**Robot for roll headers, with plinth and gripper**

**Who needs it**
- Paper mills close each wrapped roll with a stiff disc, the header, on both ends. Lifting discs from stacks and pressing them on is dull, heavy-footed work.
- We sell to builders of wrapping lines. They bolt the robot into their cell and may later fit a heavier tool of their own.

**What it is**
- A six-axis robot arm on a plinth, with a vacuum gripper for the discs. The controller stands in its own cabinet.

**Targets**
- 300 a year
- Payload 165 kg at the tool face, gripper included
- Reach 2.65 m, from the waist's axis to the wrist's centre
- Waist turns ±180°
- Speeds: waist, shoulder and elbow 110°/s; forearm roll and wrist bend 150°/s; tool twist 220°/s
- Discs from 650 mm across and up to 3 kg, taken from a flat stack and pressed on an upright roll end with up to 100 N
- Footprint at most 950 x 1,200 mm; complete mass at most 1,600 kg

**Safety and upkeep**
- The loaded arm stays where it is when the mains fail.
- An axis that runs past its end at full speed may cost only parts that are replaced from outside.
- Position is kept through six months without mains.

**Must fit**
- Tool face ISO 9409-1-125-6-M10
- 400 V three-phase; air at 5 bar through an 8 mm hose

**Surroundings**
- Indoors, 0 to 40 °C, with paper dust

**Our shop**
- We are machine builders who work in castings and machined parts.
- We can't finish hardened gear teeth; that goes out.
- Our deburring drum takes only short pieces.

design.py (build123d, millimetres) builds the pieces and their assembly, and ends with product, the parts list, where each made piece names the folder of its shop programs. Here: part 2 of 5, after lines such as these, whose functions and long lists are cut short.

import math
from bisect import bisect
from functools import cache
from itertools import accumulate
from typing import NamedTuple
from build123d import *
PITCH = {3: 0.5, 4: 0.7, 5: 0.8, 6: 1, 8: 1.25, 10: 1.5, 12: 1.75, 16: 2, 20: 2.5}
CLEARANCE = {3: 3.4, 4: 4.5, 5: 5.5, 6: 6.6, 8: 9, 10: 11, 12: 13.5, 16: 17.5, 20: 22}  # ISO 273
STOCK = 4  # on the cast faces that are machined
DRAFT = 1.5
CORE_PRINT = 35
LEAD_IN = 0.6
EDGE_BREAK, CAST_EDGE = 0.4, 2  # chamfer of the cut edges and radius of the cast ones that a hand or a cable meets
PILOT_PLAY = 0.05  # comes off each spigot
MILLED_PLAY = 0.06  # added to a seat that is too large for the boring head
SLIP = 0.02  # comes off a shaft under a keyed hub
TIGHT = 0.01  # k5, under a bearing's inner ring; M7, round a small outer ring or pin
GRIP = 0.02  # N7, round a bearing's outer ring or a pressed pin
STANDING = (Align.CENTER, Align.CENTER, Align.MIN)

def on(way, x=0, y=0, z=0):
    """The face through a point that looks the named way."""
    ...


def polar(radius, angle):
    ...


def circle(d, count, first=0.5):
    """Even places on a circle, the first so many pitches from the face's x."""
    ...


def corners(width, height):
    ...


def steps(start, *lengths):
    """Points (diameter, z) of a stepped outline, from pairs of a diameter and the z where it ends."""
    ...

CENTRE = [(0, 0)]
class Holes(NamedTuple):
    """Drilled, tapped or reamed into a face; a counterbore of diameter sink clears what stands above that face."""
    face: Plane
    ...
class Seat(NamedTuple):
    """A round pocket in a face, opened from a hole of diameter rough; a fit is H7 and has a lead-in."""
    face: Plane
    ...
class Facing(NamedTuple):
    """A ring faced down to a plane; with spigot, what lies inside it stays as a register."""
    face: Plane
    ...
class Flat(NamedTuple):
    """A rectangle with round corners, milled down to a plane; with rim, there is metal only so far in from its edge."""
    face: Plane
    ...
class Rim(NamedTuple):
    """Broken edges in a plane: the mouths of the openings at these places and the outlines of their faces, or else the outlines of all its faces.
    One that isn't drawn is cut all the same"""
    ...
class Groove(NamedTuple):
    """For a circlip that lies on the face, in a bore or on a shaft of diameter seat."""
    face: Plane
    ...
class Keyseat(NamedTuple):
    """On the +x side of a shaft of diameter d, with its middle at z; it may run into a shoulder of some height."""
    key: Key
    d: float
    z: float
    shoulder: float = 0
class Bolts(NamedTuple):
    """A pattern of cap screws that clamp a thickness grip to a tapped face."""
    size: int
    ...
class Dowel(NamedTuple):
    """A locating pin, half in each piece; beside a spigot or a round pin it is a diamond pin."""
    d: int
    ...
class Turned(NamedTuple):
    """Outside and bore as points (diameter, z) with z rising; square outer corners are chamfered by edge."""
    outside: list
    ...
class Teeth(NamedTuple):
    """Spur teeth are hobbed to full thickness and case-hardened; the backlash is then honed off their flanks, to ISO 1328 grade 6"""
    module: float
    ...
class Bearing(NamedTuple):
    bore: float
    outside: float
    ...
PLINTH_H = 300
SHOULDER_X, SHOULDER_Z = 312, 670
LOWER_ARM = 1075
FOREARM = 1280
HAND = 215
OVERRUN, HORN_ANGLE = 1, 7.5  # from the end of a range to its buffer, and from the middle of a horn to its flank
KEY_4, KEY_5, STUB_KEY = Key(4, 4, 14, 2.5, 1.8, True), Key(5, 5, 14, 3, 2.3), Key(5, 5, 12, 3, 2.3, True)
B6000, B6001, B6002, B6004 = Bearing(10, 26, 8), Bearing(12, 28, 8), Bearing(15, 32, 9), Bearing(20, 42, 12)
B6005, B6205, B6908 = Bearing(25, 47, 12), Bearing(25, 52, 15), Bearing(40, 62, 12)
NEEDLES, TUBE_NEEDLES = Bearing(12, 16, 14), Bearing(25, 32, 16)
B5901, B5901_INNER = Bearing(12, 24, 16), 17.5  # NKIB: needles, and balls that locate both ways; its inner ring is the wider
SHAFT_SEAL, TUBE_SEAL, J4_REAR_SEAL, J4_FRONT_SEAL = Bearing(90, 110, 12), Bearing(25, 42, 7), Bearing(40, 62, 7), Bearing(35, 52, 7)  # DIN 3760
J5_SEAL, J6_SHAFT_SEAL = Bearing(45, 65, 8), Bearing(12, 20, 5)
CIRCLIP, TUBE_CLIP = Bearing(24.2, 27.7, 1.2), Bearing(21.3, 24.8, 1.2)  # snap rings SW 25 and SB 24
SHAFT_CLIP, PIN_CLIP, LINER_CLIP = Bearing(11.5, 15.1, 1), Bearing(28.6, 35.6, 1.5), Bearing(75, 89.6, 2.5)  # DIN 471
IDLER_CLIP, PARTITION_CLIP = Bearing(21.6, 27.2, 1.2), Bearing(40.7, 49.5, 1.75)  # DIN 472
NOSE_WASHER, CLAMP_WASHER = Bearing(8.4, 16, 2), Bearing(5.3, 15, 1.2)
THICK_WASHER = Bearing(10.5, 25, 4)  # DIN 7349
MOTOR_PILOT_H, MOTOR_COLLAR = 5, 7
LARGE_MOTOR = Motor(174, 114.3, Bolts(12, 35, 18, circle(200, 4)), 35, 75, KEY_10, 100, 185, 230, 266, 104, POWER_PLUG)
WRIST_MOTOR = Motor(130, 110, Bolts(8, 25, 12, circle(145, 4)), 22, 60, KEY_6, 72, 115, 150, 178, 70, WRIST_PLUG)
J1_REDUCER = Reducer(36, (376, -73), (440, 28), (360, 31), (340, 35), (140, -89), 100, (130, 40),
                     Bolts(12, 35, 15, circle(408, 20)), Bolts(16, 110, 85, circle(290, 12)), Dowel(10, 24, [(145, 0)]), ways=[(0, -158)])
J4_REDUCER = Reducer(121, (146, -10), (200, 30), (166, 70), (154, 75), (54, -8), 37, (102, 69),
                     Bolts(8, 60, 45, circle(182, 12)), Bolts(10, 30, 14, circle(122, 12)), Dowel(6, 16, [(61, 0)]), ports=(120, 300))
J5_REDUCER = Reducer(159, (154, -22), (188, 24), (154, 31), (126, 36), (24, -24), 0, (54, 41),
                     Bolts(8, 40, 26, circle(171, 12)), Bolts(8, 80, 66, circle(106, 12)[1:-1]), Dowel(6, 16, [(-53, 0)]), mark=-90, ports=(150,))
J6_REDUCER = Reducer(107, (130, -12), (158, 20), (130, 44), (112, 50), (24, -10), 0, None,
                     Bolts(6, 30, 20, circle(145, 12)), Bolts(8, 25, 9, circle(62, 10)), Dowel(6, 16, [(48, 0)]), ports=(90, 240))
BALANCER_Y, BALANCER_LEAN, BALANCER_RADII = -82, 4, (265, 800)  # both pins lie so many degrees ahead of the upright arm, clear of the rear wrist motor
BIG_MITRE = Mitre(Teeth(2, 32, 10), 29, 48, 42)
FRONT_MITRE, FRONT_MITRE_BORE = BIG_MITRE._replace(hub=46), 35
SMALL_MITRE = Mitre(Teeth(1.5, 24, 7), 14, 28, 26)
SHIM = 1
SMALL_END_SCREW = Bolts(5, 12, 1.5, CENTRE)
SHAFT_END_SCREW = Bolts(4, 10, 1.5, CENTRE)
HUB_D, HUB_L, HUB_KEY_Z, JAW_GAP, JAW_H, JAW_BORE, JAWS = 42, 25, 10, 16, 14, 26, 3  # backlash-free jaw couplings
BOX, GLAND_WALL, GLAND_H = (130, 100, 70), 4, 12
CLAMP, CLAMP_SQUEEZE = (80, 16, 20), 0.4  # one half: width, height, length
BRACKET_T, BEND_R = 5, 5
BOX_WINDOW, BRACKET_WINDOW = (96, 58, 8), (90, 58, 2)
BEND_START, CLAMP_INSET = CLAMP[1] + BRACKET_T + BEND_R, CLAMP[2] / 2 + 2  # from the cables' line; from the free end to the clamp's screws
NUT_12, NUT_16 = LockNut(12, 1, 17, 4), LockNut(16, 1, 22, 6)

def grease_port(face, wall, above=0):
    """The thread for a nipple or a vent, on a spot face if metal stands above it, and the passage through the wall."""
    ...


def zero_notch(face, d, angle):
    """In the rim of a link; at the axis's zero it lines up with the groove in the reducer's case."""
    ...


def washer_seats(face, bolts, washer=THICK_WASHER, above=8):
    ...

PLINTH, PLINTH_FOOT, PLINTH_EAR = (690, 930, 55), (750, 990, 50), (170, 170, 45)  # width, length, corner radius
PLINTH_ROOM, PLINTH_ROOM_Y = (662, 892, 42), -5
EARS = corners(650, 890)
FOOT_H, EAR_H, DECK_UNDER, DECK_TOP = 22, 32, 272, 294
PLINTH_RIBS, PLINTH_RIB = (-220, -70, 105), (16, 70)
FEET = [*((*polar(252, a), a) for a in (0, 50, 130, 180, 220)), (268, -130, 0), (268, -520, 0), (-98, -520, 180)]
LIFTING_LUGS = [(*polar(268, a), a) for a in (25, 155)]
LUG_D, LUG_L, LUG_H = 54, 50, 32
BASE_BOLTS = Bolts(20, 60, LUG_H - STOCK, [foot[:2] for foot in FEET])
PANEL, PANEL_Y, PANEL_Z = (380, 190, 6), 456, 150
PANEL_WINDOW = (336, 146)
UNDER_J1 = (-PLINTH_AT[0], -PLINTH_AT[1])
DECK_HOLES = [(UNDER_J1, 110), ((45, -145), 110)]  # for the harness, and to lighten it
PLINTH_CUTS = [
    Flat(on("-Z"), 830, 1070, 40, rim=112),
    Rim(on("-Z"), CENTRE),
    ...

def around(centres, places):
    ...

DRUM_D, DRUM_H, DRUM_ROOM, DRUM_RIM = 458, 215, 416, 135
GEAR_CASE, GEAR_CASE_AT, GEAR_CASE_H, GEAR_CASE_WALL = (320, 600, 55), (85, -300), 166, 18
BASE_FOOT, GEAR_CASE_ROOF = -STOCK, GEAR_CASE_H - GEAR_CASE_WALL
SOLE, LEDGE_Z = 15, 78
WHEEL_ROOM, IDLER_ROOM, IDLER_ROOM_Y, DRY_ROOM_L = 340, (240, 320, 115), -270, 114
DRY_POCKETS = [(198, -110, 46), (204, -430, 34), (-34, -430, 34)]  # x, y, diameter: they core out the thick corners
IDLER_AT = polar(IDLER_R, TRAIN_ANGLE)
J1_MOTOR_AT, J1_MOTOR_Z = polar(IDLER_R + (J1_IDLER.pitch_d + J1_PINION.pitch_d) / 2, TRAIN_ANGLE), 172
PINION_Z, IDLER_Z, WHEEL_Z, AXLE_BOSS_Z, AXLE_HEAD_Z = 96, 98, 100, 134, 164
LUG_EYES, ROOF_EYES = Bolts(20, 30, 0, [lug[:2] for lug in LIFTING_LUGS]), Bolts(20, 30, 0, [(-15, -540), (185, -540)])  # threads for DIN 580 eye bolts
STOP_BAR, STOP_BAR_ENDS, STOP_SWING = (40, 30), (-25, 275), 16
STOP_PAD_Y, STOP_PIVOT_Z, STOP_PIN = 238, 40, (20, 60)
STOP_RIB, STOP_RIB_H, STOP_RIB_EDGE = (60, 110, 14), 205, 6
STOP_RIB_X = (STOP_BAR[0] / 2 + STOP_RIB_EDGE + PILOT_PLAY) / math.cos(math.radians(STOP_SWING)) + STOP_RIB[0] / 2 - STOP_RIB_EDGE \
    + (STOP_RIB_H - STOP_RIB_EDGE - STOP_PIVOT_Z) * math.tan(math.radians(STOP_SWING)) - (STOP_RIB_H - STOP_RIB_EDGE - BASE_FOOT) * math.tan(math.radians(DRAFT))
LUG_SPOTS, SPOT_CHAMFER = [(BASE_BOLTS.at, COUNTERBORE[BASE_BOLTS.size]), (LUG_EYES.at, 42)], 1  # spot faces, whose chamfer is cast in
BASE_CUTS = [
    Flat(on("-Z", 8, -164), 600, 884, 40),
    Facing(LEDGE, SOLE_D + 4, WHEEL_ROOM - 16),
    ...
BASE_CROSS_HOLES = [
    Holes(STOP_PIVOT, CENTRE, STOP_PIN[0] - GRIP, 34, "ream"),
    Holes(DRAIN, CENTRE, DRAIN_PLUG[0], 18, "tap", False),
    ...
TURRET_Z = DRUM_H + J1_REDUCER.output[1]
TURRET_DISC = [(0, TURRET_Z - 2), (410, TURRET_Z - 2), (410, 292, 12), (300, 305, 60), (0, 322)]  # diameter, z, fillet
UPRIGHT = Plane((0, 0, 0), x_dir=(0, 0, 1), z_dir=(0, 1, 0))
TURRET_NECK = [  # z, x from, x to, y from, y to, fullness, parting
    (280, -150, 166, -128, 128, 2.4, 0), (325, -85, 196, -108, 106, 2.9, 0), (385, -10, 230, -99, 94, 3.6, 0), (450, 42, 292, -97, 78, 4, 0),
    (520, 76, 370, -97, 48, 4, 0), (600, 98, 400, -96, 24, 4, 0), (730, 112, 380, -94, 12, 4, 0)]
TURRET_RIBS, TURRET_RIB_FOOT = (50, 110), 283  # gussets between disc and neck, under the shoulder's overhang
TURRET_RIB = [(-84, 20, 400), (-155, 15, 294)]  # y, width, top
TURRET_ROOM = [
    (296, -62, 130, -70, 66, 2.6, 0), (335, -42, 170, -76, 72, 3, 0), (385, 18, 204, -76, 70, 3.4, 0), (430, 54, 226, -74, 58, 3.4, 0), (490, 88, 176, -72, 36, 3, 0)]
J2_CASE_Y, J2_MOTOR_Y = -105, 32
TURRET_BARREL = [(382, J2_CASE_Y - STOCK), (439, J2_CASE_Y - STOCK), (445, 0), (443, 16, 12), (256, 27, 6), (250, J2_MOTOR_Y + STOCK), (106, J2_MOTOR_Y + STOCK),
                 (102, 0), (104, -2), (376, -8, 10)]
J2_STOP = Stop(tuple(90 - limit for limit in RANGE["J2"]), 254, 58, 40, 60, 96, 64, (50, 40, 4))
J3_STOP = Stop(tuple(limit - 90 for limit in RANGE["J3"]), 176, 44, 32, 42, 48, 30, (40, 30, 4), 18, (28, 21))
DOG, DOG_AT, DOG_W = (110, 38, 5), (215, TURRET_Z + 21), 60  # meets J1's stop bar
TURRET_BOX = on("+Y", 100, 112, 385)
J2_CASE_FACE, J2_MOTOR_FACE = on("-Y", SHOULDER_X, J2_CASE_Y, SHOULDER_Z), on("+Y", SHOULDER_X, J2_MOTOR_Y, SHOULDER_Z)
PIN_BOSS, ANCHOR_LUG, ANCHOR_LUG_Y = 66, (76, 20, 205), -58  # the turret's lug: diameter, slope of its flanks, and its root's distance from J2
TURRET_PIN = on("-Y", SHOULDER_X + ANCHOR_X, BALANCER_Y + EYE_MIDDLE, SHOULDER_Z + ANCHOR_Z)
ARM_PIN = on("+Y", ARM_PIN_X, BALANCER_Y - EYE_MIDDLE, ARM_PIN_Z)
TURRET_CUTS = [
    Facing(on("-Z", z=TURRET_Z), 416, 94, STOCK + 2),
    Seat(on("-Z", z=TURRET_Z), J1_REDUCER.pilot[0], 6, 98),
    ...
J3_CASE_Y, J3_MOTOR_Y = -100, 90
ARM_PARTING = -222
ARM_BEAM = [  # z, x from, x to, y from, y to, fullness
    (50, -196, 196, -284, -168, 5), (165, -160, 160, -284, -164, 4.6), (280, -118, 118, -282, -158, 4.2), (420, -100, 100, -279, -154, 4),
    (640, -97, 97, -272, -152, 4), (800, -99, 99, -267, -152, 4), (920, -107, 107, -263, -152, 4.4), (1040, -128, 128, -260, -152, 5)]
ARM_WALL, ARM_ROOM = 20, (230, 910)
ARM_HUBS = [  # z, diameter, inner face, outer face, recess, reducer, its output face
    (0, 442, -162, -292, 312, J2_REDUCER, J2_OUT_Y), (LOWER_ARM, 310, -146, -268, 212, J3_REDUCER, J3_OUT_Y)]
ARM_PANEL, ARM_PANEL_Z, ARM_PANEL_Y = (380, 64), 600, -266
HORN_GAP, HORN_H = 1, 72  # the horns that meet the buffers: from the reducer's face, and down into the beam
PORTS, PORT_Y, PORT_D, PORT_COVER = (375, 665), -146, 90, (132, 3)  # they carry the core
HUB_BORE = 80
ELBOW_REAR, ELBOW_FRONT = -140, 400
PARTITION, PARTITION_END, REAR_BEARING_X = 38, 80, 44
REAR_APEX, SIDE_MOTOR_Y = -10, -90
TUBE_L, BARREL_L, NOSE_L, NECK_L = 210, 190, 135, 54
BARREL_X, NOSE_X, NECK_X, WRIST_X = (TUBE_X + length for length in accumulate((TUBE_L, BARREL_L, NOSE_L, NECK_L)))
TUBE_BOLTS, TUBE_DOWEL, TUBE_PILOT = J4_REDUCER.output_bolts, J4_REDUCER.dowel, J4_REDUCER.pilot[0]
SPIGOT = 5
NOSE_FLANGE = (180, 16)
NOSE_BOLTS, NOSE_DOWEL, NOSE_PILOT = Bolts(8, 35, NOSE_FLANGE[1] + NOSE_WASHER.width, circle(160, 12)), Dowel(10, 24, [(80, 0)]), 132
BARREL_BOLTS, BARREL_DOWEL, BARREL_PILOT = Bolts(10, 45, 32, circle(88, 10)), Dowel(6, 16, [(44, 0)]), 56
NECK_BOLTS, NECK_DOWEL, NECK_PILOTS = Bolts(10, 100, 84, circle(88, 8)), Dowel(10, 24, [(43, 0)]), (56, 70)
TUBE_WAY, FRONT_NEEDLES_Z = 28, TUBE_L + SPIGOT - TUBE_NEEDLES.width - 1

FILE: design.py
TUBE_D, TUBE_ROOT = 90, 6  # the tube bends to and fro as J4 turns, so it runs into its flange and its collar with a radius
FOREARM_TUBE = Turned(steps(-SPIGOT, (TUBE_PILOT - PILOT_PLAY, 0), (142, TUBE_BOLTS.grip), (TUBE_D, TUBE_L - 24), (104, TUBE_L), (BARREL_PILOT - PILOT_PLAY, TUBE_L + SPIGOT)),
                      steps(-SPIGOT, (J4_FRONT_SEAL.outside, J4_FRONT_SEAL.width - SPIGOT), (42, 12), (TUBE_WAY, FRONT_NEEDLES_Z), (TUBE_NEEDLES.outside - GRIP, TUBE_L + SPIGOT)))
FOREARM_TUBE_CUTS = [
    TUBE_BOLTS.clear(on("-Z")),
    TUBE_DOWEL.hole(on("-Z"), through=TUBE_BOLTS.grip),
    zero_notch(on("-Z"), FOREARM_TUBE.outside[2][0], 0),
    BARREL_BOLTS.tapped(on("+Z", z=TUBE_L)),
    BARREL_DOWEL.hole(on("+Z", z=TUBE_L)),
]
BARREL_FLOOR = BARREL_BOLTS.grip - THICK_WASHER.width
BARREL = [(0, -STOCK), (142, -STOCK), (142, 30, 6), (136, 42, 10), (136, BARREL_L - 18, 4), (NOSE_FLANGE[0], BARREL_L - 17, 3), (NOSE_FLANGE[0], BARREL_L + SPIGOT + STOCK),
          (0, BARREL_L + SPIGOT + STOCK)]
BARREL_ROOM = [(0, -50), (48, -50), (48, BARREL_FLOOR + 2), (116, BARREL_FLOOR + 2, 5), (116, BARREL_L + 55), (0, BARREL_L + 55)]
BARREL_CUTS = [
    Facing(on("-Z"), 156, 36, STOCK + 2),
    Seat(on("-Z"), BARREL_PILOT, SPIGOT + 2, 46),
    BARREL_BOLTS.clear(on("-Z"), depth=BARREL_FLOOR + 2),
    BARREL_DOWEL.hole(on("-Z")),
    washer_seats(on("-Z", z=BARREL_L - NOSE_FLANGE[1]), NOSE_BOLTS, NOSE_WASHER, 5),
    Rim(on("-Z")),
    Facing(on("+Z", z=BARREL_L + SPIGOT), 184, 100, STOCK + 2),
    Facing(on("+Z", z=BARREL_L), 184, NOSE_PILOT - PILOT_PLAY, SPIGOT, True),
    NOSE_BOLTS.clear(on("+Z", z=BARREL_L), depth=NOSE_FLANGE[1]),
    NOSE_DOWEL.hole(on("+Z", z=BARREL_L), through=NOSE_FLANGE[1] + 3),
    washer_seats(on("+Z", z=BARREL_FLOOR), BARREL_BOLTS),
    Rim(on("+Z", z=BARREL_L)),
]
NOSE_FLOOR = NOSE_L + NECK_L + THICK_WASHER.width - NECK_BOLTS.grip
NOSE = [(0, -STOCK), (NOSE_FLANGE[0] + 1, -STOCK), (169, 98, 30), (118, NOSE_L + STOCK), (0, NOSE_L + STOCK)]
NOSE_ROOM = [(0, -CORE_PRINT), (122, -CORE_PRINT), (125, -STOCK), (118, NOSE_FLOOR - 2, 5), (46, NOSE_FLOOR - 2), (42, NOSE_L + CORE_PRINT), (0, NOSE_L + CORE_PRINT)]
NOSE_CUTS = [
    Facing(on("-Z"), 186, 106),
    Seat(on("-Z"), NOSE_PILOT + MILLED_PLAY, SPIGOT + 2, 122),
    NOSE_BOLTS.tapped(on("-Z")),
    NOSE_DOWEL.hole(on("-Z")),
    washer_seats(on("-Z", z=NOSE_FLOOR), NECK_BOLTS),
    Rim(on("-Z")),
    Facing(on("+Z", z=NOSE_L), 136, 30),
    Seat(on("+Z", z=NOSE_L), NECK_PILOTS[0], SPIGOT + 2, 42),
    NECK_BOLTS.clear(on("+Z", z=NOSE_L), depth=NOSE_L - NOSE_FLOOR),
    NECK_DOWEL.hole(on("+Z", z=NOSE_L)),
]
NECK = Turned(steps(-SPIGOT, (NECK_PILOTS[0] - PILOT_PLAY, 0), (104, NECK_L), (NECK_PILOTS[1] - PILOT_PLAY, NECK_L + SPIGOT)),
              steps(-SPIGOT, (TUBE_SEAL.outside, TUBE_SEAL.width - SPIGOT), (38, NECK_L + SPIGOT - B6005.width), (B6005.outside - GRIP, NECK_L + SPIGOT)))
RETAINER, RETAINER_FACE = Bearing(42, 67, 3), on("+Z", z=NECK_L + SPIGOT)
RETAINER_BOLTS = Bolts(4, 10, RETAINER.width, circle(56, 4))
NECK_CUTS = [NECK_BOLTS.clear(on("-Z"), depth=NECK_L), NECK_DOWEL.hole(on("-Z")), NECK_DOWEL.hole(on("+Z", z=NECK_L)), RETAINER_BOLTS.tapped(RETAINER_FACE)]

WRIST_TEETH, IDLER_TEETH = Teeth(1.5, 42, 10), Teeth(1.5, 52, 10)
WRIST_IDLER_X = -(WRIST_TEETH.pitch_d + IDLER_TEETH.pitch_d) / 2
CROSS_X, IDLER_RATIO = 2 * WRIST_IDLER_X, -WRIST_TEETH.count / IDLER_TEETH.count
# J5 is driven through two tubes. A ball bearing locates each beside its mitre gear, and a jaw coupling between them takes up the forearm's growth with heat.
# Each mitre gear bears on a shim, which is picked to set its mesh, and through that on a spacer or a shoulder
DRIVE_TUBE_X, DRIVE_TUBE_L, DRIVE_TUBE_BORE = REAR_APEX + BIG_MITRE.front, 720, 15
MITRE_HUB_L, REAR_BEARING_Z = BIG_MITRE.back - BIG_MITRE.front, REAR_BEARING_X - DRIVE_TUBE_X
TUBE_GROOVES = [Groove(on("-Z", z=REAR_BEARING_Z), B6005.bore, CIRCLIP), Groove(on("+Z", z=REAR_BEARING_Z + B6005.width), B6005.bore, CIRCLIP)]
TUBE_END = (24, 2)  # the cone that leads it into the seals
TUBE_JOURNAL = (B6005.bore - 2 * SLIP, REAR_BEARING_Z, REAR_BEARING_Z + B6005.width)  # the ball bearing's inner ring is bonded on
TUBE_SPACER_L, MOTOR_SPACER_L = REAR_BEARING_Z - CIRCLIP.width - MITRE_HUB_L - SHIM, -SIDE_MOTOR_Y - MOTOR_COLLAR - BIG_MITRE.back - SHIM
TUBE_SPACER = Turned(steps(0, (32, TUBE_SPACER_L)), steps(0, (25.2, TUBE_SPACER_L)), 0.3)
MOTOR_SPACER = Turned(steps(0, (30, MOTOR_SPACER_L)), steps(0, (22.2, MOTOR_SPACER_L)), 0.3)
DRIVE_TUBE_CUTS = [Keyseat(KEY_4, B6005.bore, z) for z in (HUB_KEY_Z, DRIVE_TUBE_L - HUB_KEY_Z)]
# Each needle bearing of the J6 shaft has a ground seat of its own width, against a shoulder, behind a relief that it drops through.
# On these bearings and the motor's coupling the shaft's first whirl is at 6000 rpm; it runs to 3900
NEEDLE_RELIEF, NEEDLE_SEAT, FRONT_NEEDLE_SEAT = NEEDLES.outside + 0.2, 36, 64
NEEDLE_SEATS = [(on("-Z"), NEEDLE_SEAT), (on("+Z", z=DRIVE_TUBE_L), FRONT_NEEDLE_SEAT)]
FRONT_TUBE_X = DRIVE_TUBE_X + DRIVE_TUBE_L + JAW_GAP
FRONT_TUBE_L, FRONT_BEARING_Z = FOREARM + CROSS_X - BIG_MITRE.front - FRONT_TUBE_X, WRIST_X + SPIGOT - B6005.width - FRONT_TUBE_X
# The J6 shaft is located just behind its mitre gear, by a bearing in the front tube's head, and floats in the jaw coupling of its motor
B5901_INSET = 3.2
B5901_Z, J6_SEAL_Z = FRONT_TUBE_L - B5901_INSET - B5901.width, FRONT_TUBE_L - 28
FRONT_TUBE = Turned([(TUBE_END[0], 0), *steps(TUBE_END[1], (B6005.bore - SLIP, FRONT_BEARING_Z + B6005.width), (31, FRONT_BEARING_Z + B6005.width + 1),
                                              (40, FRONT_TUBE_L - MITRE_HUB_L - SHIM), (FRONT_MITRE_BORE - SLIP, FRONT_TUBE_L))],
                    steps(0, (14, FRONT_TUBE_L - FRONT_NEEDLE_SEAT), (NEEDLES.outside - GRIP, FRONT_TUBE_L - FRONT_NEEDLE_SEAT + NEEDLES.width), (18, J6_SEAL_Z),
                          (J6_SHAFT_SEAL.outside, B5901_Z), (B5901.outside - TIGHT, FRONT_TUBE_L)))
FRONT_TUBE_GROOVES = [Groove(on("-Z", z=FRONT_BEARING_Z), B6005.bore, CIRCLIP), Groove(on("+Z", z=B5901_Z + B5901.width), B5901.outside - TIGHT, TUBE_CLIP)]
FRONT_TUBE_CUTS = [Keyseat(KEY_4, B6005.bore, HUB_KEY_Z), Keyseat(KEY_5, FRONT_MITRE_BORE, FRONT_TUBE_L - 11)]
DRIVE_SHAFT_X, DRIVE_SHAFT_D, DRIVE_SHAFT_END = ELBOW_REAR + WRIST_MOTOR.reach + JAW_GAP, 12, (11.5, 2)
DRIVE_SHAFT_L = FOREARM + CROSS_X - SMALL_MITRE.front - 0.5 - DRIVE_SHAFT_X
DRIVE_SHAFT_CUTS = [Keyseat(KEY_4, DRIVE_SHAFT_D, z) for z in (HUB_KEY_Z + 1, DRIVE_SHAFT_L + 0.5 - KEY_4.length / 2)]
DRIVE_SHAFT_TAP = SHAFT_END_SCREW.tapped(on("+Z", z=DRIVE_SHAFT_L))
DRIVE_SHAFT_GROOVE = Groove(on("-Z", z=FRONT_TUBE_X + B5901_Z + B5901.width - B5901_INNER - DRIVE_SHAFT_X), DRIVE_SHAFT_D, SHAFT_CLIP)
SHAFT_SPACER_L = B5901_INSET + BIG_MITRE.front - SMALL_MITRE.back - SHIM
SHAFT_SPACER = Turned(steps(0, (15.8, SHAFT_SPACER_L)), steps(0, (12.2, SHAFT_SPACER_L)), 0.3)

# ---------------------------------------------------------------- wrist

WRIST_REAR, ROOT_FRONT, ROOT_H, ROOT_Y = WRIST_X - FOREARM, -97, 108, 50
J5_CASE_Y, J5_RING_Y, J5_FLOOR_Y, J5_COVER_Y, WRIST_PARTING = -66, -100, -104, -124, -74
J6_FLOOR_Y, J6_COVER_Y = 66, 86
J5_RING_D, GEAR_HUMP, ROOT_BORE = 196, 100, 70
GEAR_POCKETS = [(x, teeth.tip_d + 4) for x, teeth in ((0, WRIST_TEETH), (WRIST_IDLER_X, IDLER_TEETH), (CROSS_X, WRIST_TEETH))]
GEAR_LIFT = 3  # over the pocket's floor
COVER_H, COVER_CAP = 6, (65, 8)
COVER_BOLTS = Bolts(4, 12, COVER_H, [(113, 0), *corners(68, 82), (-113, 0)])
# The wrist is one grease room: in at the root's mitre gears, through the open bearings and both spur trains, and out at the reducers of J5 and J6.
# The J6 reducer has an inlet of its own as well
WRIST_INLET = on("-Z", CROSS_X - 8, -38, 3 - ROOT_H / 2)
COVER_CUTS = [Seat(on("+Z", -WRIST_IDLER_X, 0, COVER_H), COVER_CAP[0], COVER_H + 0.5, 62), COVER_BOLTS.clear(on("+Z", z=COVER_H))]
CHEEK_BOLTS = Bolts(6, 35, 24, corners(43, 75))
IDLER_PIN = Bolts(8, 13, 0, CENTRE)  # the thread of an ISO 7379 shoulder screw
J5_CASE_FACE, ROOT_FACE, WRIST_REAR_FACE = on("+Y", y=J5_CASE_Y), on("+Y", CROSS_X, ROOT_Y), on("-X", WRIST_REAR)
J5_BEARINGS, J6_BEARINGS = (BIG_MITRE.back + SHIM, 93), (SMALL_MITRE.back + SHIM, 56)  # from the middle plane
# Gear pockets and bearing seats of the wrist
WRIST_BODY_CUTS = [
    Flat(on("-Y", WRIST_IDLER_X, J5_COVER_Y), 264, 120, 25),
    *(Seat(on("-Y", x, J5_COVER_Y), d, J5_FLOOR_Y - J5_COVER_Y, fit=False) for x, d in GEAR_POCKETS),
    Holes(on("-Y", y=J5_FLOOR_Y), [(0, 0), (CROSS_X, 0)], 25, 16),
    IDLER_PIN.tapped(on("-Y", WRIST_IDLER_X, J5_FLOOR_Y)),
    J5_REDUCER.case_bolts.clear(on("-Y", y=J5_CASE_Y - J5_REDUCER.case_bolts.grip), above=36),
    COVER_BOLTS.tapped(on("-Y", WRIST_IDLER_X, J5_COVER_Y)),
    Rim(on("-Y", WRIST_IDLER_X, J5_COVER_Y), CENTRE),
    Rim(on("-Y", y=J5_RING_Y), [(x, z) for x, z in J5_REDUCER.case_bolts.at if x > 0 or abs(z) > GEAR_HUMP / 2], outline=False),
    Flat(on("+Y", CROSS_X - 10, ROOT_Y), 140, 130, 25),
    Facing(J5_CASE_FACE, 192, 134),
    Seat(J5_CASE_FACE, J5_REDUCER.spigot[0], 23, 0),
    Seat(ROOT_FACE, ROOT_BORE, ROOT_Y + J5_BEARINGS[0], 0),
    Seat(on("+Y", CROSS_X, -J5_BEARINGS[0]), B6002.outside - GRIP, J5_BEARINGS[1] + B6002.width - J5_BEARINGS[0]),
    CHEEK_BOLTS.tapped(ROOT_FACE),
    Rim(J5_CASE_FACE),
    Rim(ROOT_FACE),
    Flat(on("-X", WRIST_REAR, -23), 130, 180, 25, STOCK + 2),
    Seat(WRIST_REAR_FACE, NECK_PILOTS[1], 8, 0),
    Seat(on("-X", WRIST_REAR + 8), 69, 50, 0, False),
    NECK_BOLTS.tapped(WRIST_REAR_FACE),
    NECK_DOWEL.hole(WRIST_REAR_FACE),
    Rim(WRIST_REAR_FACE, drawn=False),
    *grease_port(WRIST_INLET, 20, 3),
]
CHEEK_ENDS = (106, 128)  # diameters at the root and at J5
CHEEK_NOSE_Y, KNUCKLE_Y, KNUCKLE_BEARING_Y = 27, 48, 27
# A lip seal shuts the knuckle outside its bearing, and runs on a hardened sleeve that is bonded on the cheek's spigot
J5_SEAL_Y = KNUCKLE_Y - J5_SEAL.width
SEAL_SLEEVE_L = ROOT_Y - J5_SEAL_Y + 0.5
SEAL_SLEEVE = Turned([*steps(0, (J5_SEAL.bore, SEAL_SLEEVE_L - 1.5)), (J5_SEAL.bore - 1.6, SEAL_SLEEVE_L)], steps(0, (B6908.bore, SEAL_SLEEVE_L)), 0.3)
# The cheek has one spigot in the root and one in the knuckle's bearing. That one slides in and is bonded where it comes to lie,
# so that the reducer alone locates the hand
CHEEK_PLAY = 0.15
CHEEK_CUTS = [
    Flat(on("+Y", WRIST_IDLER_X + 5, J6_COVER_Y), 280, 148, 25),
    *(Seat(on("+Y", x, J6_COVER_Y), d, J6_COVER_Y - J6_FLOOR_Y, fit=False) for x, d in GEAR_POCKETS),
    Holes(on("+Y", y=J6_FLOOR_Y), [(0, 0), (CROSS_X, 0)], 24, J6_FLOOR_Y - CHEEK_NOSE_Y + STOCK),
    IDLER_PIN.tapped(on("+Y", WRIST_IDLER_X, J6_FLOOR_Y), through=J6_FLOOR_Y - ROOT_Y + STOCK),
    CHEEK_BOLTS.clear(on("+Y", CROSS_X, ROOT_Y + CHEEK_BOLTS.grip), above=12, depth=CHEEK_BOLTS.grip + STOCK),
    COVER_BOLTS.tapped(on("+Y", WRIST_IDLER_X, J6_COVER_Y)),
    Rim(on("+Y", WRIST_IDLER_X, J6_COVER_Y), CENTRE),
    *(Facing(on("-Y", x, CHEEK_NOSE_Y), 90) for x in (0, CROSS_X)),
    Facing(on("-Y", 0, ROOT_Y), 190, 80, 6),
    Facing(on("-Y", 0, ROOT_Y), 84, B6908.bore - SLIP, ROOT_Y - CHEEK_NOSE_Y, True),
    Facing(on("-Y", CROSS_X, ROOT_Y - 8), 90, 40, ROOT_Y - 8 - CHEEK_NOSE_Y, True),
    Facing(on("-Y", CROSS_X, ROOT_Y), 196, ROOT_BORE - CHEEK_PLAY, 8, True),
    *(Seat(on("-Y", x, CHEEK_NOSE_Y), B6001.outside - GRIP, J6_BEARINGS[1] + B6001.width - CHEEK_NOSE_Y, 24) for x in (0, CROSS_X)),
    Rim(on("-Y", y=ROOT_Y)),
]
J5_GEAR_Z, J6_GEAR_Z = GEAR_LIFT - J5_FLOOR_Y, GEAR_LIFT + J6_FLOOR_Y  # the gear shafts are measured from their mitre gear's apex
J5_GEAR_SHAFT = Turned(steps(BIG_MITRE.front + 0.5, (B6002.bore - SLIP, J5_BEARINGS[1] + B6002.width), (19, J5_GEAR_Z), (WRIST_TEETH.tip_d, J5_GEAR_Z + WRIST_TEETH.width)))
J5_GEAR_SHAFT_CUTS = [Keyseat(KEY_5, B6002.bore, BIG_MITRE.front + 11), SMALL_END_SCREW.tapped(on("-Z", z=BIG_MITRE.front + 0.5))]
J6_GEAR_SHAFT = Turned(steps(SMALL_MITRE.front, (B6001.bore - SLIP, J6_BEARINGS[1] + B6001.width), (16, J6_GEAR_Z), (WRIST_TEETH.tip_d, J6_GEAR_Z + WRIST_TEETH.width)))
J6_GEAR_SHAFT_CUTS = [Keyseat(KEY_4, B6001.bore, SMALL_MITRE.front + KEY_4.length / 2)]

J5_SPACER_L, J6_SPACER_L = J5_BEARINGS[1] - J5_BEARINGS[0] - B6002.width, J6_BEARINGS[1] - J6_BEARINGS[0] - B6001.width
J5_SPACER = Turned(steps(0, (19, J5_SPACER_L)), steps(0, (15.2, J5_SPACER_L)), 0.3)
J6_SPACER = Turned(steps(0, (16, J6_SPACER_L)), steps(0, (12.2, J6_SPACER_L)), 0.3)
# An idler's bearing lies under the middle of its teeth, pressed in between a lip and a circlip; its C3 play allows for the N7 seat
IDLER_BEARING_Z, IDLER_HUB, IDLER_ENDS = (IDLER_TEETH.width - B6000.width) / 2, 36, (-1, IDLER_TEETH.width + 2.5)
IDLER_LIFT = GEAR_LIFT + IDLER_BEARING_Z
WRIST_IDLER = Turned(steps(IDLER_ENDS[0], (IDLER_HUB, 0), (IDLER_TEETH.tip_d, IDLER_TEETH.width), (IDLER_HUB, IDLER_ENDS[1])),
                     steps(IDLER_ENDS[0], (23, IDLER_BEARING_Z), (B6000.outside - GRIP, IDLER_ENDS[1])), 0.4)
IDLER_GROOVE = Groove(on("+Z", z=IDLER_BEARING_Z + B6000.width), B6000.outside - GRIP, IDLER_CLIP)
INPUT_STUB = 14
J5_INPUT_GEAR = Turned(steps(0, (WRIST_TEETH.tip_d, WRIST_TEETH.width), (24, 13)), steps(0, (INPUT_STUB, 13)))

J5_OUT_Y, J6_CASE_X = J5_CASE_Y + J5_REDUCER.output[1], 140
KNUCKLE = [(0, J5_OUT_Y - STOCK), (129, J5_OUT_Y - STOCK), (131, 0), (128, KNUCKLE_Y + STOCK), (0, KNUCKLE_Y + STOCK)]
SNOUT = [(0, 0), (88, 0), (94, 104, 14), (159, 125, 8), (159, J6_CASE_X + STOCK), (0, J6_CASE_X + STOCK)]
J6_BEARING_X = 34
J6_CASE_FACE = on("+X", J6_CASE_X)
SWING_CUTS = [
    Facing(on("-Y", y=J5_OUT_Y), 194, 0, 18),
    J5_REDUCER.dowel.hole(on("-Y", y=J5_OUT_Y)),
    zero_notch(on("-Y", y=J5_OUT_Y), KNUCKLE[1][0], 90),
    Facing(on("+Y", y=KNUCKLE_Y), 140),
    Seat(on("+Y", y=KNUCKLE_Y), J5_SEAL.outside, J5_SEAL.width, 44),
    Seat(on("+Y", y=J5_SEAL_Y), B6908.outside - GRIP, J5_SEAL_Y - KNUCKLE_BEARING_Y, 44),
    Seat(on("+Y", y=KNUCKLE_BEARING_Y), J5_REDUCER.pilot[0], KNUCKLE_BEARING_Y - J5_OUT_Y + 0.5, 44),
    J5_REDUCER.output_bolts.clear(on("+Y", y=J5_OUT_Y + J5_REDUCER.output_bolts.grip), above=12),
    Facing(J6_CASE_FACE, 170, 20, STOCK + 2),
    Seat(J6_CASE_FACE, J6_REDUCER.spigot[0], 14, 30),
    Seat(on("+X", J6_CASE_X - 14), 46, J6_CASE_X - 14 - J6_BEARING_X - 14, 30, False),
    Seat(on("+X", J6_BEARING_X + 14), B6004.outside - GRIP, 14, 30),
    Seat(on("+X", J6_BEARING_X), 39, 18, 30, False),
    J6_REDUCER.case_bolts.tapped(J6_CASE_FACE),
]
J6_SHOULDER_X = J6_CASE_X + J6_REDUCER.input[1] - SHIM  # a shim leads the mitre gear's thrust into the reducer's input
J6_INPUT_SHAFT = Turned(steps(SMALL_MITRE.front, (DRIVE_SHAFT_D - SLIP, SMALL_MITRE.back), (B6004.bore + TIGHT, J6_BEARING_X + B6004.width), (24, J6_SHOULDER_X), (DRIVE_SHAFT_D - SLIP, 150)))
J6_INPUT_SHAFT_CUTS = [Keyseat(KEY_4, DRIVE_SHAFT_D, SMALL_MITRE.front + KEY_4.length / 2, (B6004.bore - DRIVE_SHAFT_D) / 2), Keyseat(KEY_4, DRIVE_SHAFT_D, 143)]

FLANGE_D, FLANGE_BORE, FLANGE_RECESS = 160, 80, 8  # ISO 9409-1-125-6-M10: rim h8, bore H7
FLANGE_H = HAND - J6_CASE_X - J6_REDUCER.output[1]
TOOL_BOLTS, TOOL_DOWEL = Bolts(10, 30, 18, circle(125, 6)), Dowel(10, 24, [(62.5, 0)])
FLANGE = Turned(steps(-FLANGE_H - 3, (FLANGE_D, 0)), steps(-FLANGE_H - 3, (J6_REDUCER.output[0], -FLANGE_H), (36, -FLANGE_RECESS), (FLANGE_BORE, 0)))
FLANGE_CUTS = [
    TOOL_BOLTS.tapped(on("+Z")),
    TOOL_DOWEL.hole(on("+Z")),
    J6_REDUCER.output_bolts.clear(on("+Z", z=J6_REDUCER.output_bolts.grip - FLANGE_H), above=FLANGE_H - FLANGE_RECESS - J6_REDUCER.output_bolts.grip),
    J6_REDUCER.dowel.hole(on("-Z", z=-FLANGE_H)),
    zero_notch(on("-Z", z=FLANGE.outside[0][1]), FLANGE_D, 0),
]

# ---------------------------------------------------------------- gripper

REACH_TUBE_D, REACH_TUBE_L, ADAPTER_L, REACH_BORE = 100, 270, 35, 52
BAR = (30, 660, 60)
BAR_X = REACH_TUBE_L + ADAPTER_L
BAR_BOLTS = Bolts(8, 80, ADAPTER_L + BAR[0], corners(44, 54))
REACH_TUBE = Turned(steps(-SPIGOT, (FLANGE_BORE - PILOT_PLAY, 0), (145, TOOL_BOLTS.grip), (REACH_TUBE_D, REACH_TUBE_L)), steps(-SPIGOT, (50, REACH_TUBE_L - 7), (REACH_BORE, REACH_TUBE_L)))
REACH_TUBE_CUTS = [TOOL_BOLTS.clear(on("-Z")), TOOL_DOWEL.hole(on("-Z")), BAR_BOLTS.tapped(on("+Z", z=REACH_TUBE_L))]
ADAPTER = Turned(steps(-SPIGOT, (REACH_BORE - PILOT_PLAY, 0), (92, ADAPTER_L)), steps(-SPIGOT, (40, ADAPTER_L)), 1)
ADAPTER_CUTS = [BAR_BOLTS.clear(on("+Z", z=ADAPTER_L), depth=ADAPTER_L)]
FRAME_H, SPINE, FRAME_ARM = 10, (385, 110), 46  # the frame is measured from the bar's rear face
FRAME_ARMS = [(56, 230), (215, 185), (350, 115)]
CUPS = [(x, side * y) for x, y in FRAME_ARMS for side in (1, -1)]
FRAME_BOLTS = Bolts(8, 25, FRAME_H, [(0, y) for y in (-40, 0, 40)])
RAIL, RAIL_Y = (340, 20, 50), 44
RAIL_X = BAR[0] + RAIL[0] / 2 + 1
RAIL_BOLTS = Bolts(8, 25, FRAME_H, [(x, 0) for x in (-150, 0, 150)])
EJECTOR, EJECTOR_X, EJECTOR_PORT_PITCH = (170, 56, 70), 205, (50, 30)
EJECTOR_BOLTS = Bolts(5, 16, 6, corners(186, 36))
SENSOR_X, STEM_THREAD = 345, -FRAME_H - 10
CUP_D, CUP_H, STEM = 80, 22, (-60, 66)  # the stem's ends, from the frame's top: the cups meet a stack 14 before the wrist would
BAR_CUTS = [BAR_BOLTS.clear(on("+X", BAR[0] / 2), depth=BAR[0]), FRAME_BOLTS.tapped(on("-Z", z=-BAR[2] / 2))]
RAIL_CUTS = [RAIL_BOLTS.tapped(on("-Z", z=-RAIL[2] / 2))]
FRAME_FACE = on("+Z", z=FRAME_H)
FRAME_CUTS = [
    Holes(FRAME_FACE, around([(BAR[0] / 2, 0)], FRAME_BOLTS.at) + around([(RAIL_X, RAIL_Y), (RAIL_X, -RAIL_Y)], RAIL_BOLTS.at), CLEARANCE[8], FRAME_H),
    Holes(FRAME_FACE, CUPS, NUT_16.hole, FRAME_H),
    Holes(FRAME_FACE, [(SENSOR_X, 0)], NUT_12.hole, FRAME_H),
    Holes(FRAME_FACE, around([(EJECTOR_X, 0)], EJECTOR_BOLTS.at), 5, FRAME_H, "tap"),
]
FRAME_WINDOW_AT = (72, 0)
FRAME_RIMS = [Rim(face, [FRAME_WINDOW_AT]) for face in (FRAME_FACE, on("-Z"))]

# The tool line is strapped on each side of J4, J5 and J6. Three loose turns lie round each of the two thin tubes;
# a full turn of the axis draws them into four tight ones, or opens them into two
STRAP_W, STRAP_T = 16, 2
STRAPS = {  # the diameter that it grips, and the radius of its eye
    "Elbow strap": (J4_REDUCER.front[0], 111), "Barrel strap": (BARREL[3][0], 96), "Neck strap": (NECK.outside[2][0], 100),
    "Hand strap": (J6_REDUCER.front[0], 94), "Gripper strap": (REACH_TUBE_D, 64)}
COIL_TURNS, J4_COIL_R, J6_COIL_R = 3, 72, 78
J5_BOW = 175  # the line crosses J5 on its axis, in a bow that stands so far out

# ---------------------------------------------------------------- features


def rod(d, z0, z1, face=Plane.XY, at=CENTRE, mode=Mode.ADD):
    with Locations(face.offset(z0)), Locations(*at):
        Cylinder(d / 2, z1 - z0, align=STANDING, mode=mode)


def bore(d, z0, z1, face=Plane.XY, at=CENTRE):
    rod(d, z0, z1, face, at, Mode.SUBTRACT)


def block(width, height, radius, z0, z1, face=Plane.XY, at=CENTRE, taper=0, mode=Mode.ADD):
    """A rectangle with round corners, extruded from z0 to z1."""
    for place in at:
        with BuildSketch(face.offset(z0), mode=Mode.PRIVATE) as outline, Locations(place):
            RectangleRounded(width, height, radius) if radius else Rectangle(width, height)
        extrude(outline.sketch, z1 - z0, taper=taper, mode=mode)


def hexagon(across, z0, z1, mode=Mode.ADD):
    with BuildSketch(Plane.XY.offset(z0), mode=Mode.PRIVATE) as outline:
        RegularPolygon(across / 2, 6, major_radius=False)
    extrude(outline.sketch, z1 - z0, mode=mode)


def spun(points, face=Plane.XY, mode=Mode.ADD):
    """Points (diameter, z) or (diameter, z, fillet), revolved about the face's normal."""
    with BuildSketch(Plane(face.origin, face.x_dir, -face.y_dir), mode=Mode.PRIVATE) as half:
        with BuildLine():
            Polyline([(d / 2, z) for d, z, *_ in points], close=True)
        make_face()
        for d, z, radius in (p for p in points if len(p) == 3):
            fillet(half.vertices().sort_by_distance((d / 2, z, 0))[0], radius)
    revolve(half.sketch, Axis(face.origin, face.z_dir), mode=mode)


def turn(shape):
    spun([(2 * r, z) for r, z in shape.outline])


def boss(d, z0, z1, face=Plane.XY, mode=Mode.ADD):
    """A cast boss: d across at z0, and narrowing with the draft."""
    spun([(0, z0), (d, z0), (d - 2 * abs(z1 - z0) * math.tan(math.radians(DRAFT)), z1), (0, z1)], face, mode)


def drafted(size, z0, z1, edge, at=(0, 0)):
    """A cast box with draft, round corners and a round upper edge."""
    with BuildPart(mode=Mode.PRIVATE) as box:
        block(*size, z0, z1, at=[at], taper=DRAFT)
        fillet(box.edges().group_by(Axis.Z)[-1], edge)
    return box.part


def cast_pad(outline, height, taper, edge=CAST_EDGE):
    """An outline raised with draft; its upper edge is round."""
    with BuildPart(mode=Mode.PRIVATE) as pad:
        extrude(outline, height, taper=taper)
        if edge:
            fillet(pad.faces().sort_by(Axis((0, 0, 0), outline.face().normal_at()))[-1].edges(), edge)
    return pad.part


def blended(a, b, radius):
    """Two solids as one, with a fillet where they meet."""
    with BuildPart(mode=Mode.PRIVATE) as both:
        add([a, b])
        fillet(new_edges(a, b, combined=both.part), radius)
    return both.part


def revolved(points, face=Plane.XY):
    with BuildPart(mode=Mode.PRIVATE) as solid:
        spun(points, face)
    return solid.part


def key_shape(seat, height, mode):
    with BuildSketch(on("+X", seat.d / 2 - seat.key.seat, 0, seat.z), mode=Mode.PRIVATE) as outline:
        Rectangle(seat.key.length, seat.key.width) if seat.key.square and mode == Mode.ADD else SlotOverall(seat.key.slot, seat.key.width)
    extrude(outline.sketch, height, mode=mode)


def keyway(key, d, z0, z1):
    block(d / 2 + key.way, key.width, 0, z0, z1, at=[((d / 2 + key.way) / 2, 0)], mode=Mode.SUBTRACT)


def machine(cuts):
    """Takes a piece's list of faces, seats and holes out of it."""
    for c in cuts:
        if isinstance(c, Flat):
            block(c.width, c.height, c.radius, 0, c.stock + 1, c.face, mode=Mode.SUBTRACT)
        elif isinstance(c, Facing):
            inside = [(c.inner - 2 * LEAD_IN - 2, c.stock + 1), (c.inner, c.stock - LEAD_IN)] if c.spigot else [(c.inner, c.stock + 1)]
            spun([(c.inner, 0), (c.d, 0), (c.d, c.stock + 1), *inside], c.face, Mode.SUBTRACT)
        elif isinstance(c, Seat):
            mouth = [(c.d, -LEAD_IN), (c.d + 2 * LEAD_IN + 0.4, 0.2)] if c.fit else [(c.d, 0.2)]
            spun([(0, -c.depth), (c.d, -c.depth), *mouth, (0, 0.2)], c.face, Mode.SUBTRACT)
        elif isinstance(c, Groove):
            clear = c.seat + (-1 if c.inside else 1)
            spun([(c.d, 0), (clear, 0), (clear, c.width), (c.d, c.width)], c.face, Mode.SUBTRACT)
        elif isinstance(c, Rim):
            if c.drawn:
                chamfer([edge for wires in c.wires(faces()) for wire in wires for edge in wire.edges()], EDGE_BREAK)
        elif isinstance(c, Keyseat):
            key_shape(c, c.key.height + c.shoulder, Mode.SUBTRACT)
        else:
            if c.sink:
                bore(c.sink, 0, c.above, c.face, c.at)
            if c.d:
                bore(c.d, -c.depth, 0, c.face, c.at)
            if c.drilled > c.depth:
                bore(c.d - (PITCH[c.d] if c.kind == "tap" else 0.2), -c.drilled, -c.depth, c.face, c.at)


def tooth_angle(module, count, backlash, radius):
    """Half the angle that a 20 degree involute tooth takes up at a radius, in degrees."""
    involute = lambda a: math.tan(a) - a
    pitch_r, pressure = module * count / 2, math.radians(20)
    roll = math.acos(min(1, pitch_r * math.cos(pressure) / radius))
    return math.degrees((math.pi * module / 2 - backlash) / (2 * pitch_r) + involute(pressure) - involute(roll))


def tooth_gap(module, count, backlash):
    """The gap between two teeth, about +x."""
    radii = [module * (count / 2 + k) for k in (-1.25, -0.7, -0.2, 0.4, 1.1)]
    flank = [polar(r, 180 / count - tooth_angle(module, count, backlash, r)) for r in radii]
    other, beyond = [(x, -y) for x, y in flank], (radii[-1] + module, 0)
    with BuildSketch(mode=Mode.PRIVATE) as gap:
        with BuildLine():
            Spline(flank)
            Polyline(flank[-1], beyond, other[-1])
            Spline(other)
            Line(other[0], flank[0])
        make_face()
    return gap.sketch.face()


def cut_teeth(teeth, z=0):
    """Spur teeth from z upward, with a tooth on +x."""
    gap = Solid.extrude(tooth_gap(teeth.module, teeth.count, teeth.backlash), (0, 0, teeth.width + 2))
    with Locations((0, 0, z - 1)), PolarLocations(0, teeth.count, 180 / teeth.count):
        add(gap, mode=Mode.SUBTRACT)


def section(x, y0, y1, z0, z1, n, mid):
    """The outline across X at x: y0 to y1 wide at height mid, z0 to z1 high; n is 2 for an ellipse, 6 for nearly square. Both halves have draft."""
    y, half, edges = (y0 + y1) / 2, (y1 - y0) / 2, []
    for high in (z1 - mid, z0 - mid):
        lean = math.tan(math.radians(DRAFT + 0.5)) * abs(high)
        turns = [k * math.pi / 400 for k in range(401)]
        rise = [abs(math.sin(t)) ** (2 / n) if 0 < k < 400 else 0 for k, t in enumerate(turns)]
        fine = [Vector(x, y + (half - lean * r) * math.copysign(abs(math.cos(t)) ** (2 / n), math.cos(t)), mid + high * r) for t, r in zip(turns, rise)]
        run = [0, *accumulate((b - a).length for a, b in zip(fine, fine[1:]))]
        spots = [(bisect(run, s := run[-1] * k / 12) - 1, s) for k in range(1, 12)]
        points = [fine[0], *(fine[i] + (fine[i + 1] - fine[i]) * ((s - run[i]) / (run[i + 1] - run[i])) for i, s in spots), fine[-1]]
        ways = [Vector(0, -lean, way * high).normalized() * (run[-1] / 12) for way in (1, -1)]
        edges.append(Edge.make_spline(points, ways, parameters=list(range(13)), scale=False))
    return Wire(edges)


def flowing(rows, plane, count=16):
    """A smooth solid along the plane's x, lofted at even steps on curves that pass through the rows."""
    spans = [b[0] - a[0] for a, b in zip(rows, rows[1:])]
    rates = [[(v - u) / h for u, v in zip(a, b)] for a, b, h in zip(rows, rows[1:], spans)]
    slopes = [rates[0], *([2 * p * q / (p + q) if p * q > 0 else 0 for p, q in zip(a, b)] for a, b in zip(rates, rates[1:])), rates[-1]]
    wires = []
    for i in range(count):
        x = rows[0][0] + i * sum(spans) / (count - 1)
        k = min(bisect([r[0] for r in rows], x), len(spans)) - 1
        t, h = (x - rows[k][0]) / spans[k], spans[k]
        wires.append(plane * section(*((1 + 2 * t) * (1 - t) ** 2 * a + t * (1 - t) ** 2 * h * p + t * t * (3 - 2 * t) * b + t * t * (t - 1) * h * q
                                       for a, b, p, q in zip(rows[k], rows[k + 1], slopes[k], slopes[k + 1]))))
    return Solid.make_loft(wires)


def stop_posts(face, stop):
    """Each post rises from the parting, and a web ties it to the joint's barrel."""
    parting = face.origin.Y
    grown = -2 * parting * math.tan(math.radians(DRAFT))
    for angle, side in stop.middles:
        plane, middle = Plane(face.location * Rot(0, 0, angle)), Vector(stop.radius, side * (stop.flank + stop.post / 2))
        with BuildSketch(plane.offset(parting), mode=Mode.PRIVATE) as post:
            with Locations((stop.radius, side * (stop.flank + stop.length / 2))):
                Rectangle(stop.width + grown, stop.length + grown)
            if stop.bevel:
                inner = post.edges().sort_by(Axis.X)[0]
                chamfer(max(inner.vertices(), key=lambda corner: side * corner.Y), *stop.bevel, reference=inner)
            fillet(post.vertices(), 6)
        for end, taper in ((stop.height + STOCK, DRAFT), (parting - 3, 45)):
            extrude(post.sketch, end - parting, taper=taper)
        root = stop.radius - stop.width / 2 - 24
        with BuildSketch(Plane(plane.location * Pos(0, 0, parting) * Rot(0, 0, math.degrees(math.atan2(middle.Y, middle.X)))), mode=Mode.PRIVATE) as web:
            Polygon((root, -0.85 * stop.post), (middle.length, -0.45 * stop.post), (middle.length, 0.45 * stop.post), (root, 0.85 * stop.post), align=None)
            fillet(web.vertices(), 6)
        extrude(web.sketch, -parting - 6, taper=DRAFT)


def stop_horn(face, stop):
    """On the lower arm, along the face's x, with radial flanks."""
    flank = [polar((stop.radius + k * stop.width / 2) / math.cos(math.radians(HORN_ANGLE)), HORN_ANGLE) for k in (-1, 1)]
    with BuildSketch(face.offset(HORN_GAP), mode=Mode.PRIVATE) as outline:
        Polygon(*((x, -y) for x, y in flank), *flank[::-1], align=None)
        fillet(outline.vertices(), 3)
    extrude(outline.sketch, HORN_H, taper=-DRAFT)


def anchor_lug():
    """On top of the shoulder's barrel; it rises from the parting, and carries the boss of the balancer's lower pin."""
    top, flank, start = ANCHOR_LUG
    drop = start - BALANCER_RADII[0]
    with BuildSketch(Plane(TURRET_PIN.offset(TURRET_PIN.origin.Y).location * Rot(0, 0, -BALANCER_LEAN)), mode=Mode.PRIVATE) as outline:
        with BuildLine():
            crown = CenterArc((0, 0), top / 2, flank, 180 - 2 * flank)
            foot = (crown @ 0).X + ((crown @ 0).Y - drop) * math.tan(math.radians(flank))
            Polyline(crown @ 1, (-foot, drop), (foot, drop), crown @ 0)
        make_face()
    for end, taper in ((-ANCHOR_LUG_Y, DRAFT), (-3, 45)):
        extrude(outline.sketch, end, taper=taper)
    boss(PIN_BOSS, TURRET_PIN.origin.Y - ANCHOR_LUG_Y, STOCK, TURRET_PIN)


def bent_leg(length):
    """A leg as wide as a clamp, bent down from a plate that lies on z = 0."""
    outer = BEND_R + BRACKET_T
    with BuildSketch(Plane.YZ, mode=Mode.PRIVATE) as side, Locations((BEND_START, -BEND_R)):
        Circle(outer)
        Circle(BEND_R, mode=Mode.SUBTRACT)
        Rectangle(outer, outer, align=(Align.MAX, Align.MIN), mode=Mode.INTERSECT)
        with Locations((-outer, 0)):
            Rectangle(BRACKET_T, length - BEND_R, align=(Align.MIN, Align.MAX))
    extrude(side.sketch, CLAMP[0] / 2, both=True)


def sectors(inside, outside, angle, z0, z1, middles):
    """Parts of a ring, each so many degrees wide."""
    for middle in middles:
        with BuildSketch(Plane.XZ.rotated((0, 0, middle - angle / 2)), mode=Mode.PRIVATE) as side:
            Polygon((inside / 2, z0), (outside / 2, z0), (outside / 2, z1), (inside / 2, z1), align=None)
        revolve(side.sketch, Axis.Z, angle)


def lug(x, y, heading, d, z0, z1, face=Plane.XY, edge=0):
    """A cast ear round a bolt, which runs back against its heading."""
    with BuildSketch(Plane(face.offset(z0).location * Pos(x, y) * Rot(0, 0, heading)), mode=Mode.PRIVATE) as outline:
        SlotCenterPoint((-LUG_L / 2, 0), (0, 0), d)
    add(cast_pad(outline.sketch, z1 - z0, DRAFT, edge))


def turned_piece(shape, cuts=()):
    with BuildPart() as piece:
        turn(shape)
        machine(cuts)
    return piece.part


def cast_piece(skin, cores, cuts):
    with BuildPart() as piece:
        add(skin)
        for core in cores:
            add(core, mode=Mode.SUBTRACT)
        machine(cuts)
    return piece.part


# ---------------------------------------------------------------- castings


def plinth_skin():
    with BuildPart() as skin:
        add(blended(drafted(PLINTH, -STOCK, DECK_TOP, 22), drafted(PLINTH_FOOT, -STOCK, FOOT_H, 6), 8))
        for place in EARS:
            add(drafted(PLINTH_EAR, -STOCK, EAR_H, 6, place))
        pad = on("+Z", *UNDER_J1, DECK_TOP)
        boss(DRUM_D + 4, -20, PLINTH_H + STOCK - DECK_TOP, pad)
        block(GEAR_CASE[0] + 6, GEAR_CASE[1] + 6, GEAR_CASE[2], -1, PLINTH_H + STOCK - DECK_TOP, pad, [GEAR_CASE_AT], DRAFT)
        for foot in FEET:
            lug(*foot, LUG_D + 4, -10, PLINTH_H + STOCK - DECK_TOP, pad)
    return skin.part


def plinth_cores():
    with BuildPart() as tail:  # the window's print runs down to the parting
        block(PANEL_WINDOW[0] + 30, 90, 8, -STOCK, PANEL_Z + PANEL_WINDOW[1] / 2 + 10, at=[(0, PANEL_Y + 35)], taper=DRAFT)
        add(plinth_skin(), mode=Mode.SUBTRACT)
    with BuildPart() as core:
        add(drafted(PLINTH_ROOM, -STOCK, DECK_UNDER, 6, (0, PLINTH_ROOM_Y)))
        block(PLINTH[0], PLINTH_RIB[0], 0, -1, PLINTH_RIB[1], on("-Z", z=DECK_UNDER), [(0, -y) for y in PLINTH_RIBS], DRAFT, Mode.SUBTRACT)
        block(*PLINTH_ROOM, 0, CORE_PRINT, on("-Z", 0, PLINTH_ROOM_Y, -STOCK), taper=DRAFT)
        block(*PANEL_WINDOW, 12, -30, 20, on("+Y", 0, PANEL_Y, PANEL_Z))
        add(tail.part)
        for place in around([UNDER_J1], BASE_BOLTS.at):
            boss(84, DECK_UNDER + 1, DECK_UNDER - 24, on("+Z", *place), Mode.SUBTRACT)
        for place, d in DECK_HOLES:
            boss(d, DECK_UNDER, PLINTH_H + CORE_PRINT, on("+Z", *place))
    return [core.part]


def make_plinth():
    return cast_piece(plinth_skin(), plinth_cores(), PLINTH_CUTS)


def base_skin():
    with BuildPart() as skin:
        boss(DRUM_D, BASE_FOOT, DRUM_H + STOCK)
        add(blended(skin.part, drafted(GEAR_CASE, BASE_FOOT, GEAR_CASE_H, 20, GEAR_CASE_AT), 8), mode=Mode.REPLACE)
        block(LARGE_MOTOR.square + 6, LARGE_MOTOR.square + 6, 20, GEAR_CASE_ROOF + 4, J1_MOTOR_Z + STOCK, at=[J1_MOTOR_AT], taper=DRAFT)
        for foot in FEET + LIFTING_LUGS:
            lug(*foot, LUG_D, BASE_FOOT, LUG_H, edge=CAST_EDGE)
        for places, d in LUG_SPOTS:
            for place in places:
                spun([(0, 0), (d + 2 * SPOT_CHAMFER, 0), (d - 2 * SPOT_CHAMFER, -2 * SPOT_CHAMFER), (0, -2 * SPOT_CHAMFER)], on("+Z", *place, LUG_H), Mode.SUBTRACT)
        add(drafted((2 * STOP_RIB_X, 40, 0), BASE_FOOT, STOP_RIB_H - 10, CAST_EDGE, (0, STOP_PAD_Y - 20)))
        for side in (1, -1):
            add(drafted(STOP_RIB, BASE_FOOT, STOP_RIB_H, STOP_RIB_EDGE, (side * STOP_RIB_X, STOP_PAD_Y + STOP_BAR[1] + 8 - STOP_RIB[1] / 2)))
    return skin.part


def base_cores():
    room = (GEAR_CASE[0] - 2 * GEAR_CASE_WALL, GEAR_CASE[1] - 2 * GEAR_CASE_WALL, GEAR_CASE[2] - GEAR_CASE_WALL)
    ledge = LEDGE_Z - STOCK
    with BuildPart() as core:
        boss(DRUM_ROOM, BASE_FOOT, ledge)
        block(*room, BASE_FOOT, ledge, at=[GEAR_CASE_AT], taper=DRAFT)
        spun([(0, ledge), (WHEEL_ROOM, ledge), (WHEEL_ROOM - 3, DRUM_RIM, 5), (368, DRUM_RIM, 3), (364, DRUM_H + CORE_PRINT), (0, DRUM_H + CORE_PRINT)])
        add(drafted(IDLER_ROOM, ledge, GEAR_CASE_ROOF, 8, (GEAR_CASE_AT[0], IDLER_ROOM_Y)))
        add(drafted((room[0] - 8, DRY_ROOM_L, room[2]), ledge, GEAR_CASE_ROOF, 8, (GEAR_CASE_AT[0], GEAR_CASE_AT[1] + 4 + (DRY_ROOM_L - room[1]) / 2)))
        boss(106, GEAR_CASE_ROOF - 1, J1_MOTOR_Z + CORE_PRINT, on("+Z", *J1_MOTOR_AT))
        for x, y, d in DRY_POCKETS:
            boss(d, ledge, GEAR_CASE_ROOF, on("+Z", x, y))
        boss(42, GEAR_CASE_ROOF + 1, AXLE_BOSS_Z - 2, on("+Z", *IDLER_AT), Mode.SUBTRACT)
        for place in around([J1_MOTOR_AT], LARGE_MOTOR.bolts.at):  # the motor's threads stay blind, out of the grease
            boss(28, GEAR_CASE_ROOF + 1, GEAR_CASE_ROOF - 8, on("+Z", *place), Mode.SUBTRACT)
        for place in ROOF_EYES.at:
            boss(48, GEAR_CASE_ROOF + 1, GEAR_CASE_ROOF - 34, on("+Z", *place), Mode.SUBTRACT)
        boss(366, DRUM_H + STOCK, DRUM_H + CORE_PRINT)
        boss(DRUM_ROOM, BASE_FOOT, BASE_FOOT - CORE_PRINT)
        block(*room, 0, CORE_PRINT, on("-Z", *GEAR_CASE_AT, BASE_FOOT), taper=DRAFT)
    return [core.part]


def make_base():
    return cast_piece(base_skin(), base_cores(), BASE_CUTS + BASE_CROSS_HOLES)


def turret_skin():
    axis = on("+Y", SHOULDER_X, 0, SHOULDER_Z)
    with BuildPart() as skin:
        add(blended(flowing(TURRET_NECK, UPRIGHT), revolved(TURRET_DISC), 7))
        for x in TURRET_RIBS:
            for y, width, top in TURRET_RIB:
                with BuildSketch(on("-Y", x, y, (TURRET_RIB_FOOT + top) / 2)):
                    RectangleRounded(width, top - TURRET_RIB_FOOT, 5)
            loft()
        bore(394, -120, -4, axis)
        bore(200, -5, 80, axis)
        spun(TURRET_BARREL, axis)
        stop_posts(J2_CASE_FACE, J2_STOP)
        anchor_lug()
        for way in ("+Y", "-Y"):
            block(*DOG, 0, DOG_W / 2, on(way, DOG_AT[0], 0, DOG_AT[1]), taper=DRAFT)
        block(BOX[0] + 12, BOX[1] + 12, 14, 20 - TURRET_BOX.origin.Y, STOCK, TURRET_BOX, taper=DRAFT)
    return skin.part


def turret_cores():
    with BuildPart() as core:
        add(flowing(TURRET_ROOM, UPRIGHT, 9))
        rod(J1_REDUCER.bore, TURRET_Z - 70, TURRET_ROOM[0][0] + 10)
        block(*BOX_WINDOW, -80, 40, TURRET_BOX)
    return [core.part]


def make_turret():
    return cast_piece(turret_skin(), turret_cores(), TURRET_CUTS)

def lower_arm_skin():
    with BuildPart() as pin_boss:
        boss(PIN_BOSS + 4, ARM_PARTING + ARM_WALL - ARM_PIN.origin.Y, STOCK, ARM_PIN)
    with BuildPart() as skin:
        add(blended(flowing([(*row, ARM_PARTING) for row in ARM_BEAM], UPRIGHT, 24), pin_boss.part, 6))
        for z, d, inner, outer, recess, unit, y in ARM_HUBS:
            axis, web = on("+Y", z=z), y - unit.output_bolts.grip - STOCK
            spun([(0, outer), (d - 4, outer, 16), (d, ARM_PARTING), (d - 4, inner, 5), (0, inner)], axis)
            spun([(0, outer - 1), (recess + 12, outer - 1), (recess, web, 4), (HUB_BORE - 8, web), (HUB_BORE - 12, ARM_PARTING), (HUB_BORE - 8, y + 5),
                  (unit.front[0] + 8, y + 5, 3), (unit.front[0] + 12, inner + 1), (0, inner + 1)], axis, Mode.SUBTRACT)
        for z in PORTS:
            boss(PORT_COVER[0] + 6, -24, STOCK, on("+Y", 0, PORT_Y, z))
        stop_horn(Plane(on("-Y", y=J2_CASE_Y).location * Rot(0, 0, 90)), J2_STOP)
        stop_horn(Plane(on("-Y", 0, J3_CASE_Y, LOWER_ARM).location * Rot(0, 0, -90)), J3_STOP)
        with BuildSketch(on("-Y", 0, ARM_PANEL_Y, ARM_PANEL_Z)):
            SlotOverall(*ARM_PANEL, rotation=90)
        extrude(amount=20, taper=-30, mode=Mode.SUBTRACT)
    return skin.part


def lower_arm_cores():
    rows = [(min(max(z, ARM_ROOM[0]), ARM_ROOM[1]), x0 + ARM_WALL, x1 - ARM_WALL, y0 + ARM_WALL + 3, y1 - ARM_WALL, n, ARM_PARTING) for z, x0, x1, y0, y1, n in ARM_BEAM[2:-1]]
    with BuildPart() as core:
        add(flowing([(ARM_ROOM[0], -110, 110, *rows[0][3:]), *rows], UPRIGHT))
        for z in PORTS:
            rod(PORT_D, -60, 45, on("+Y", 0, PORT_Y, z))
    return [core.part]
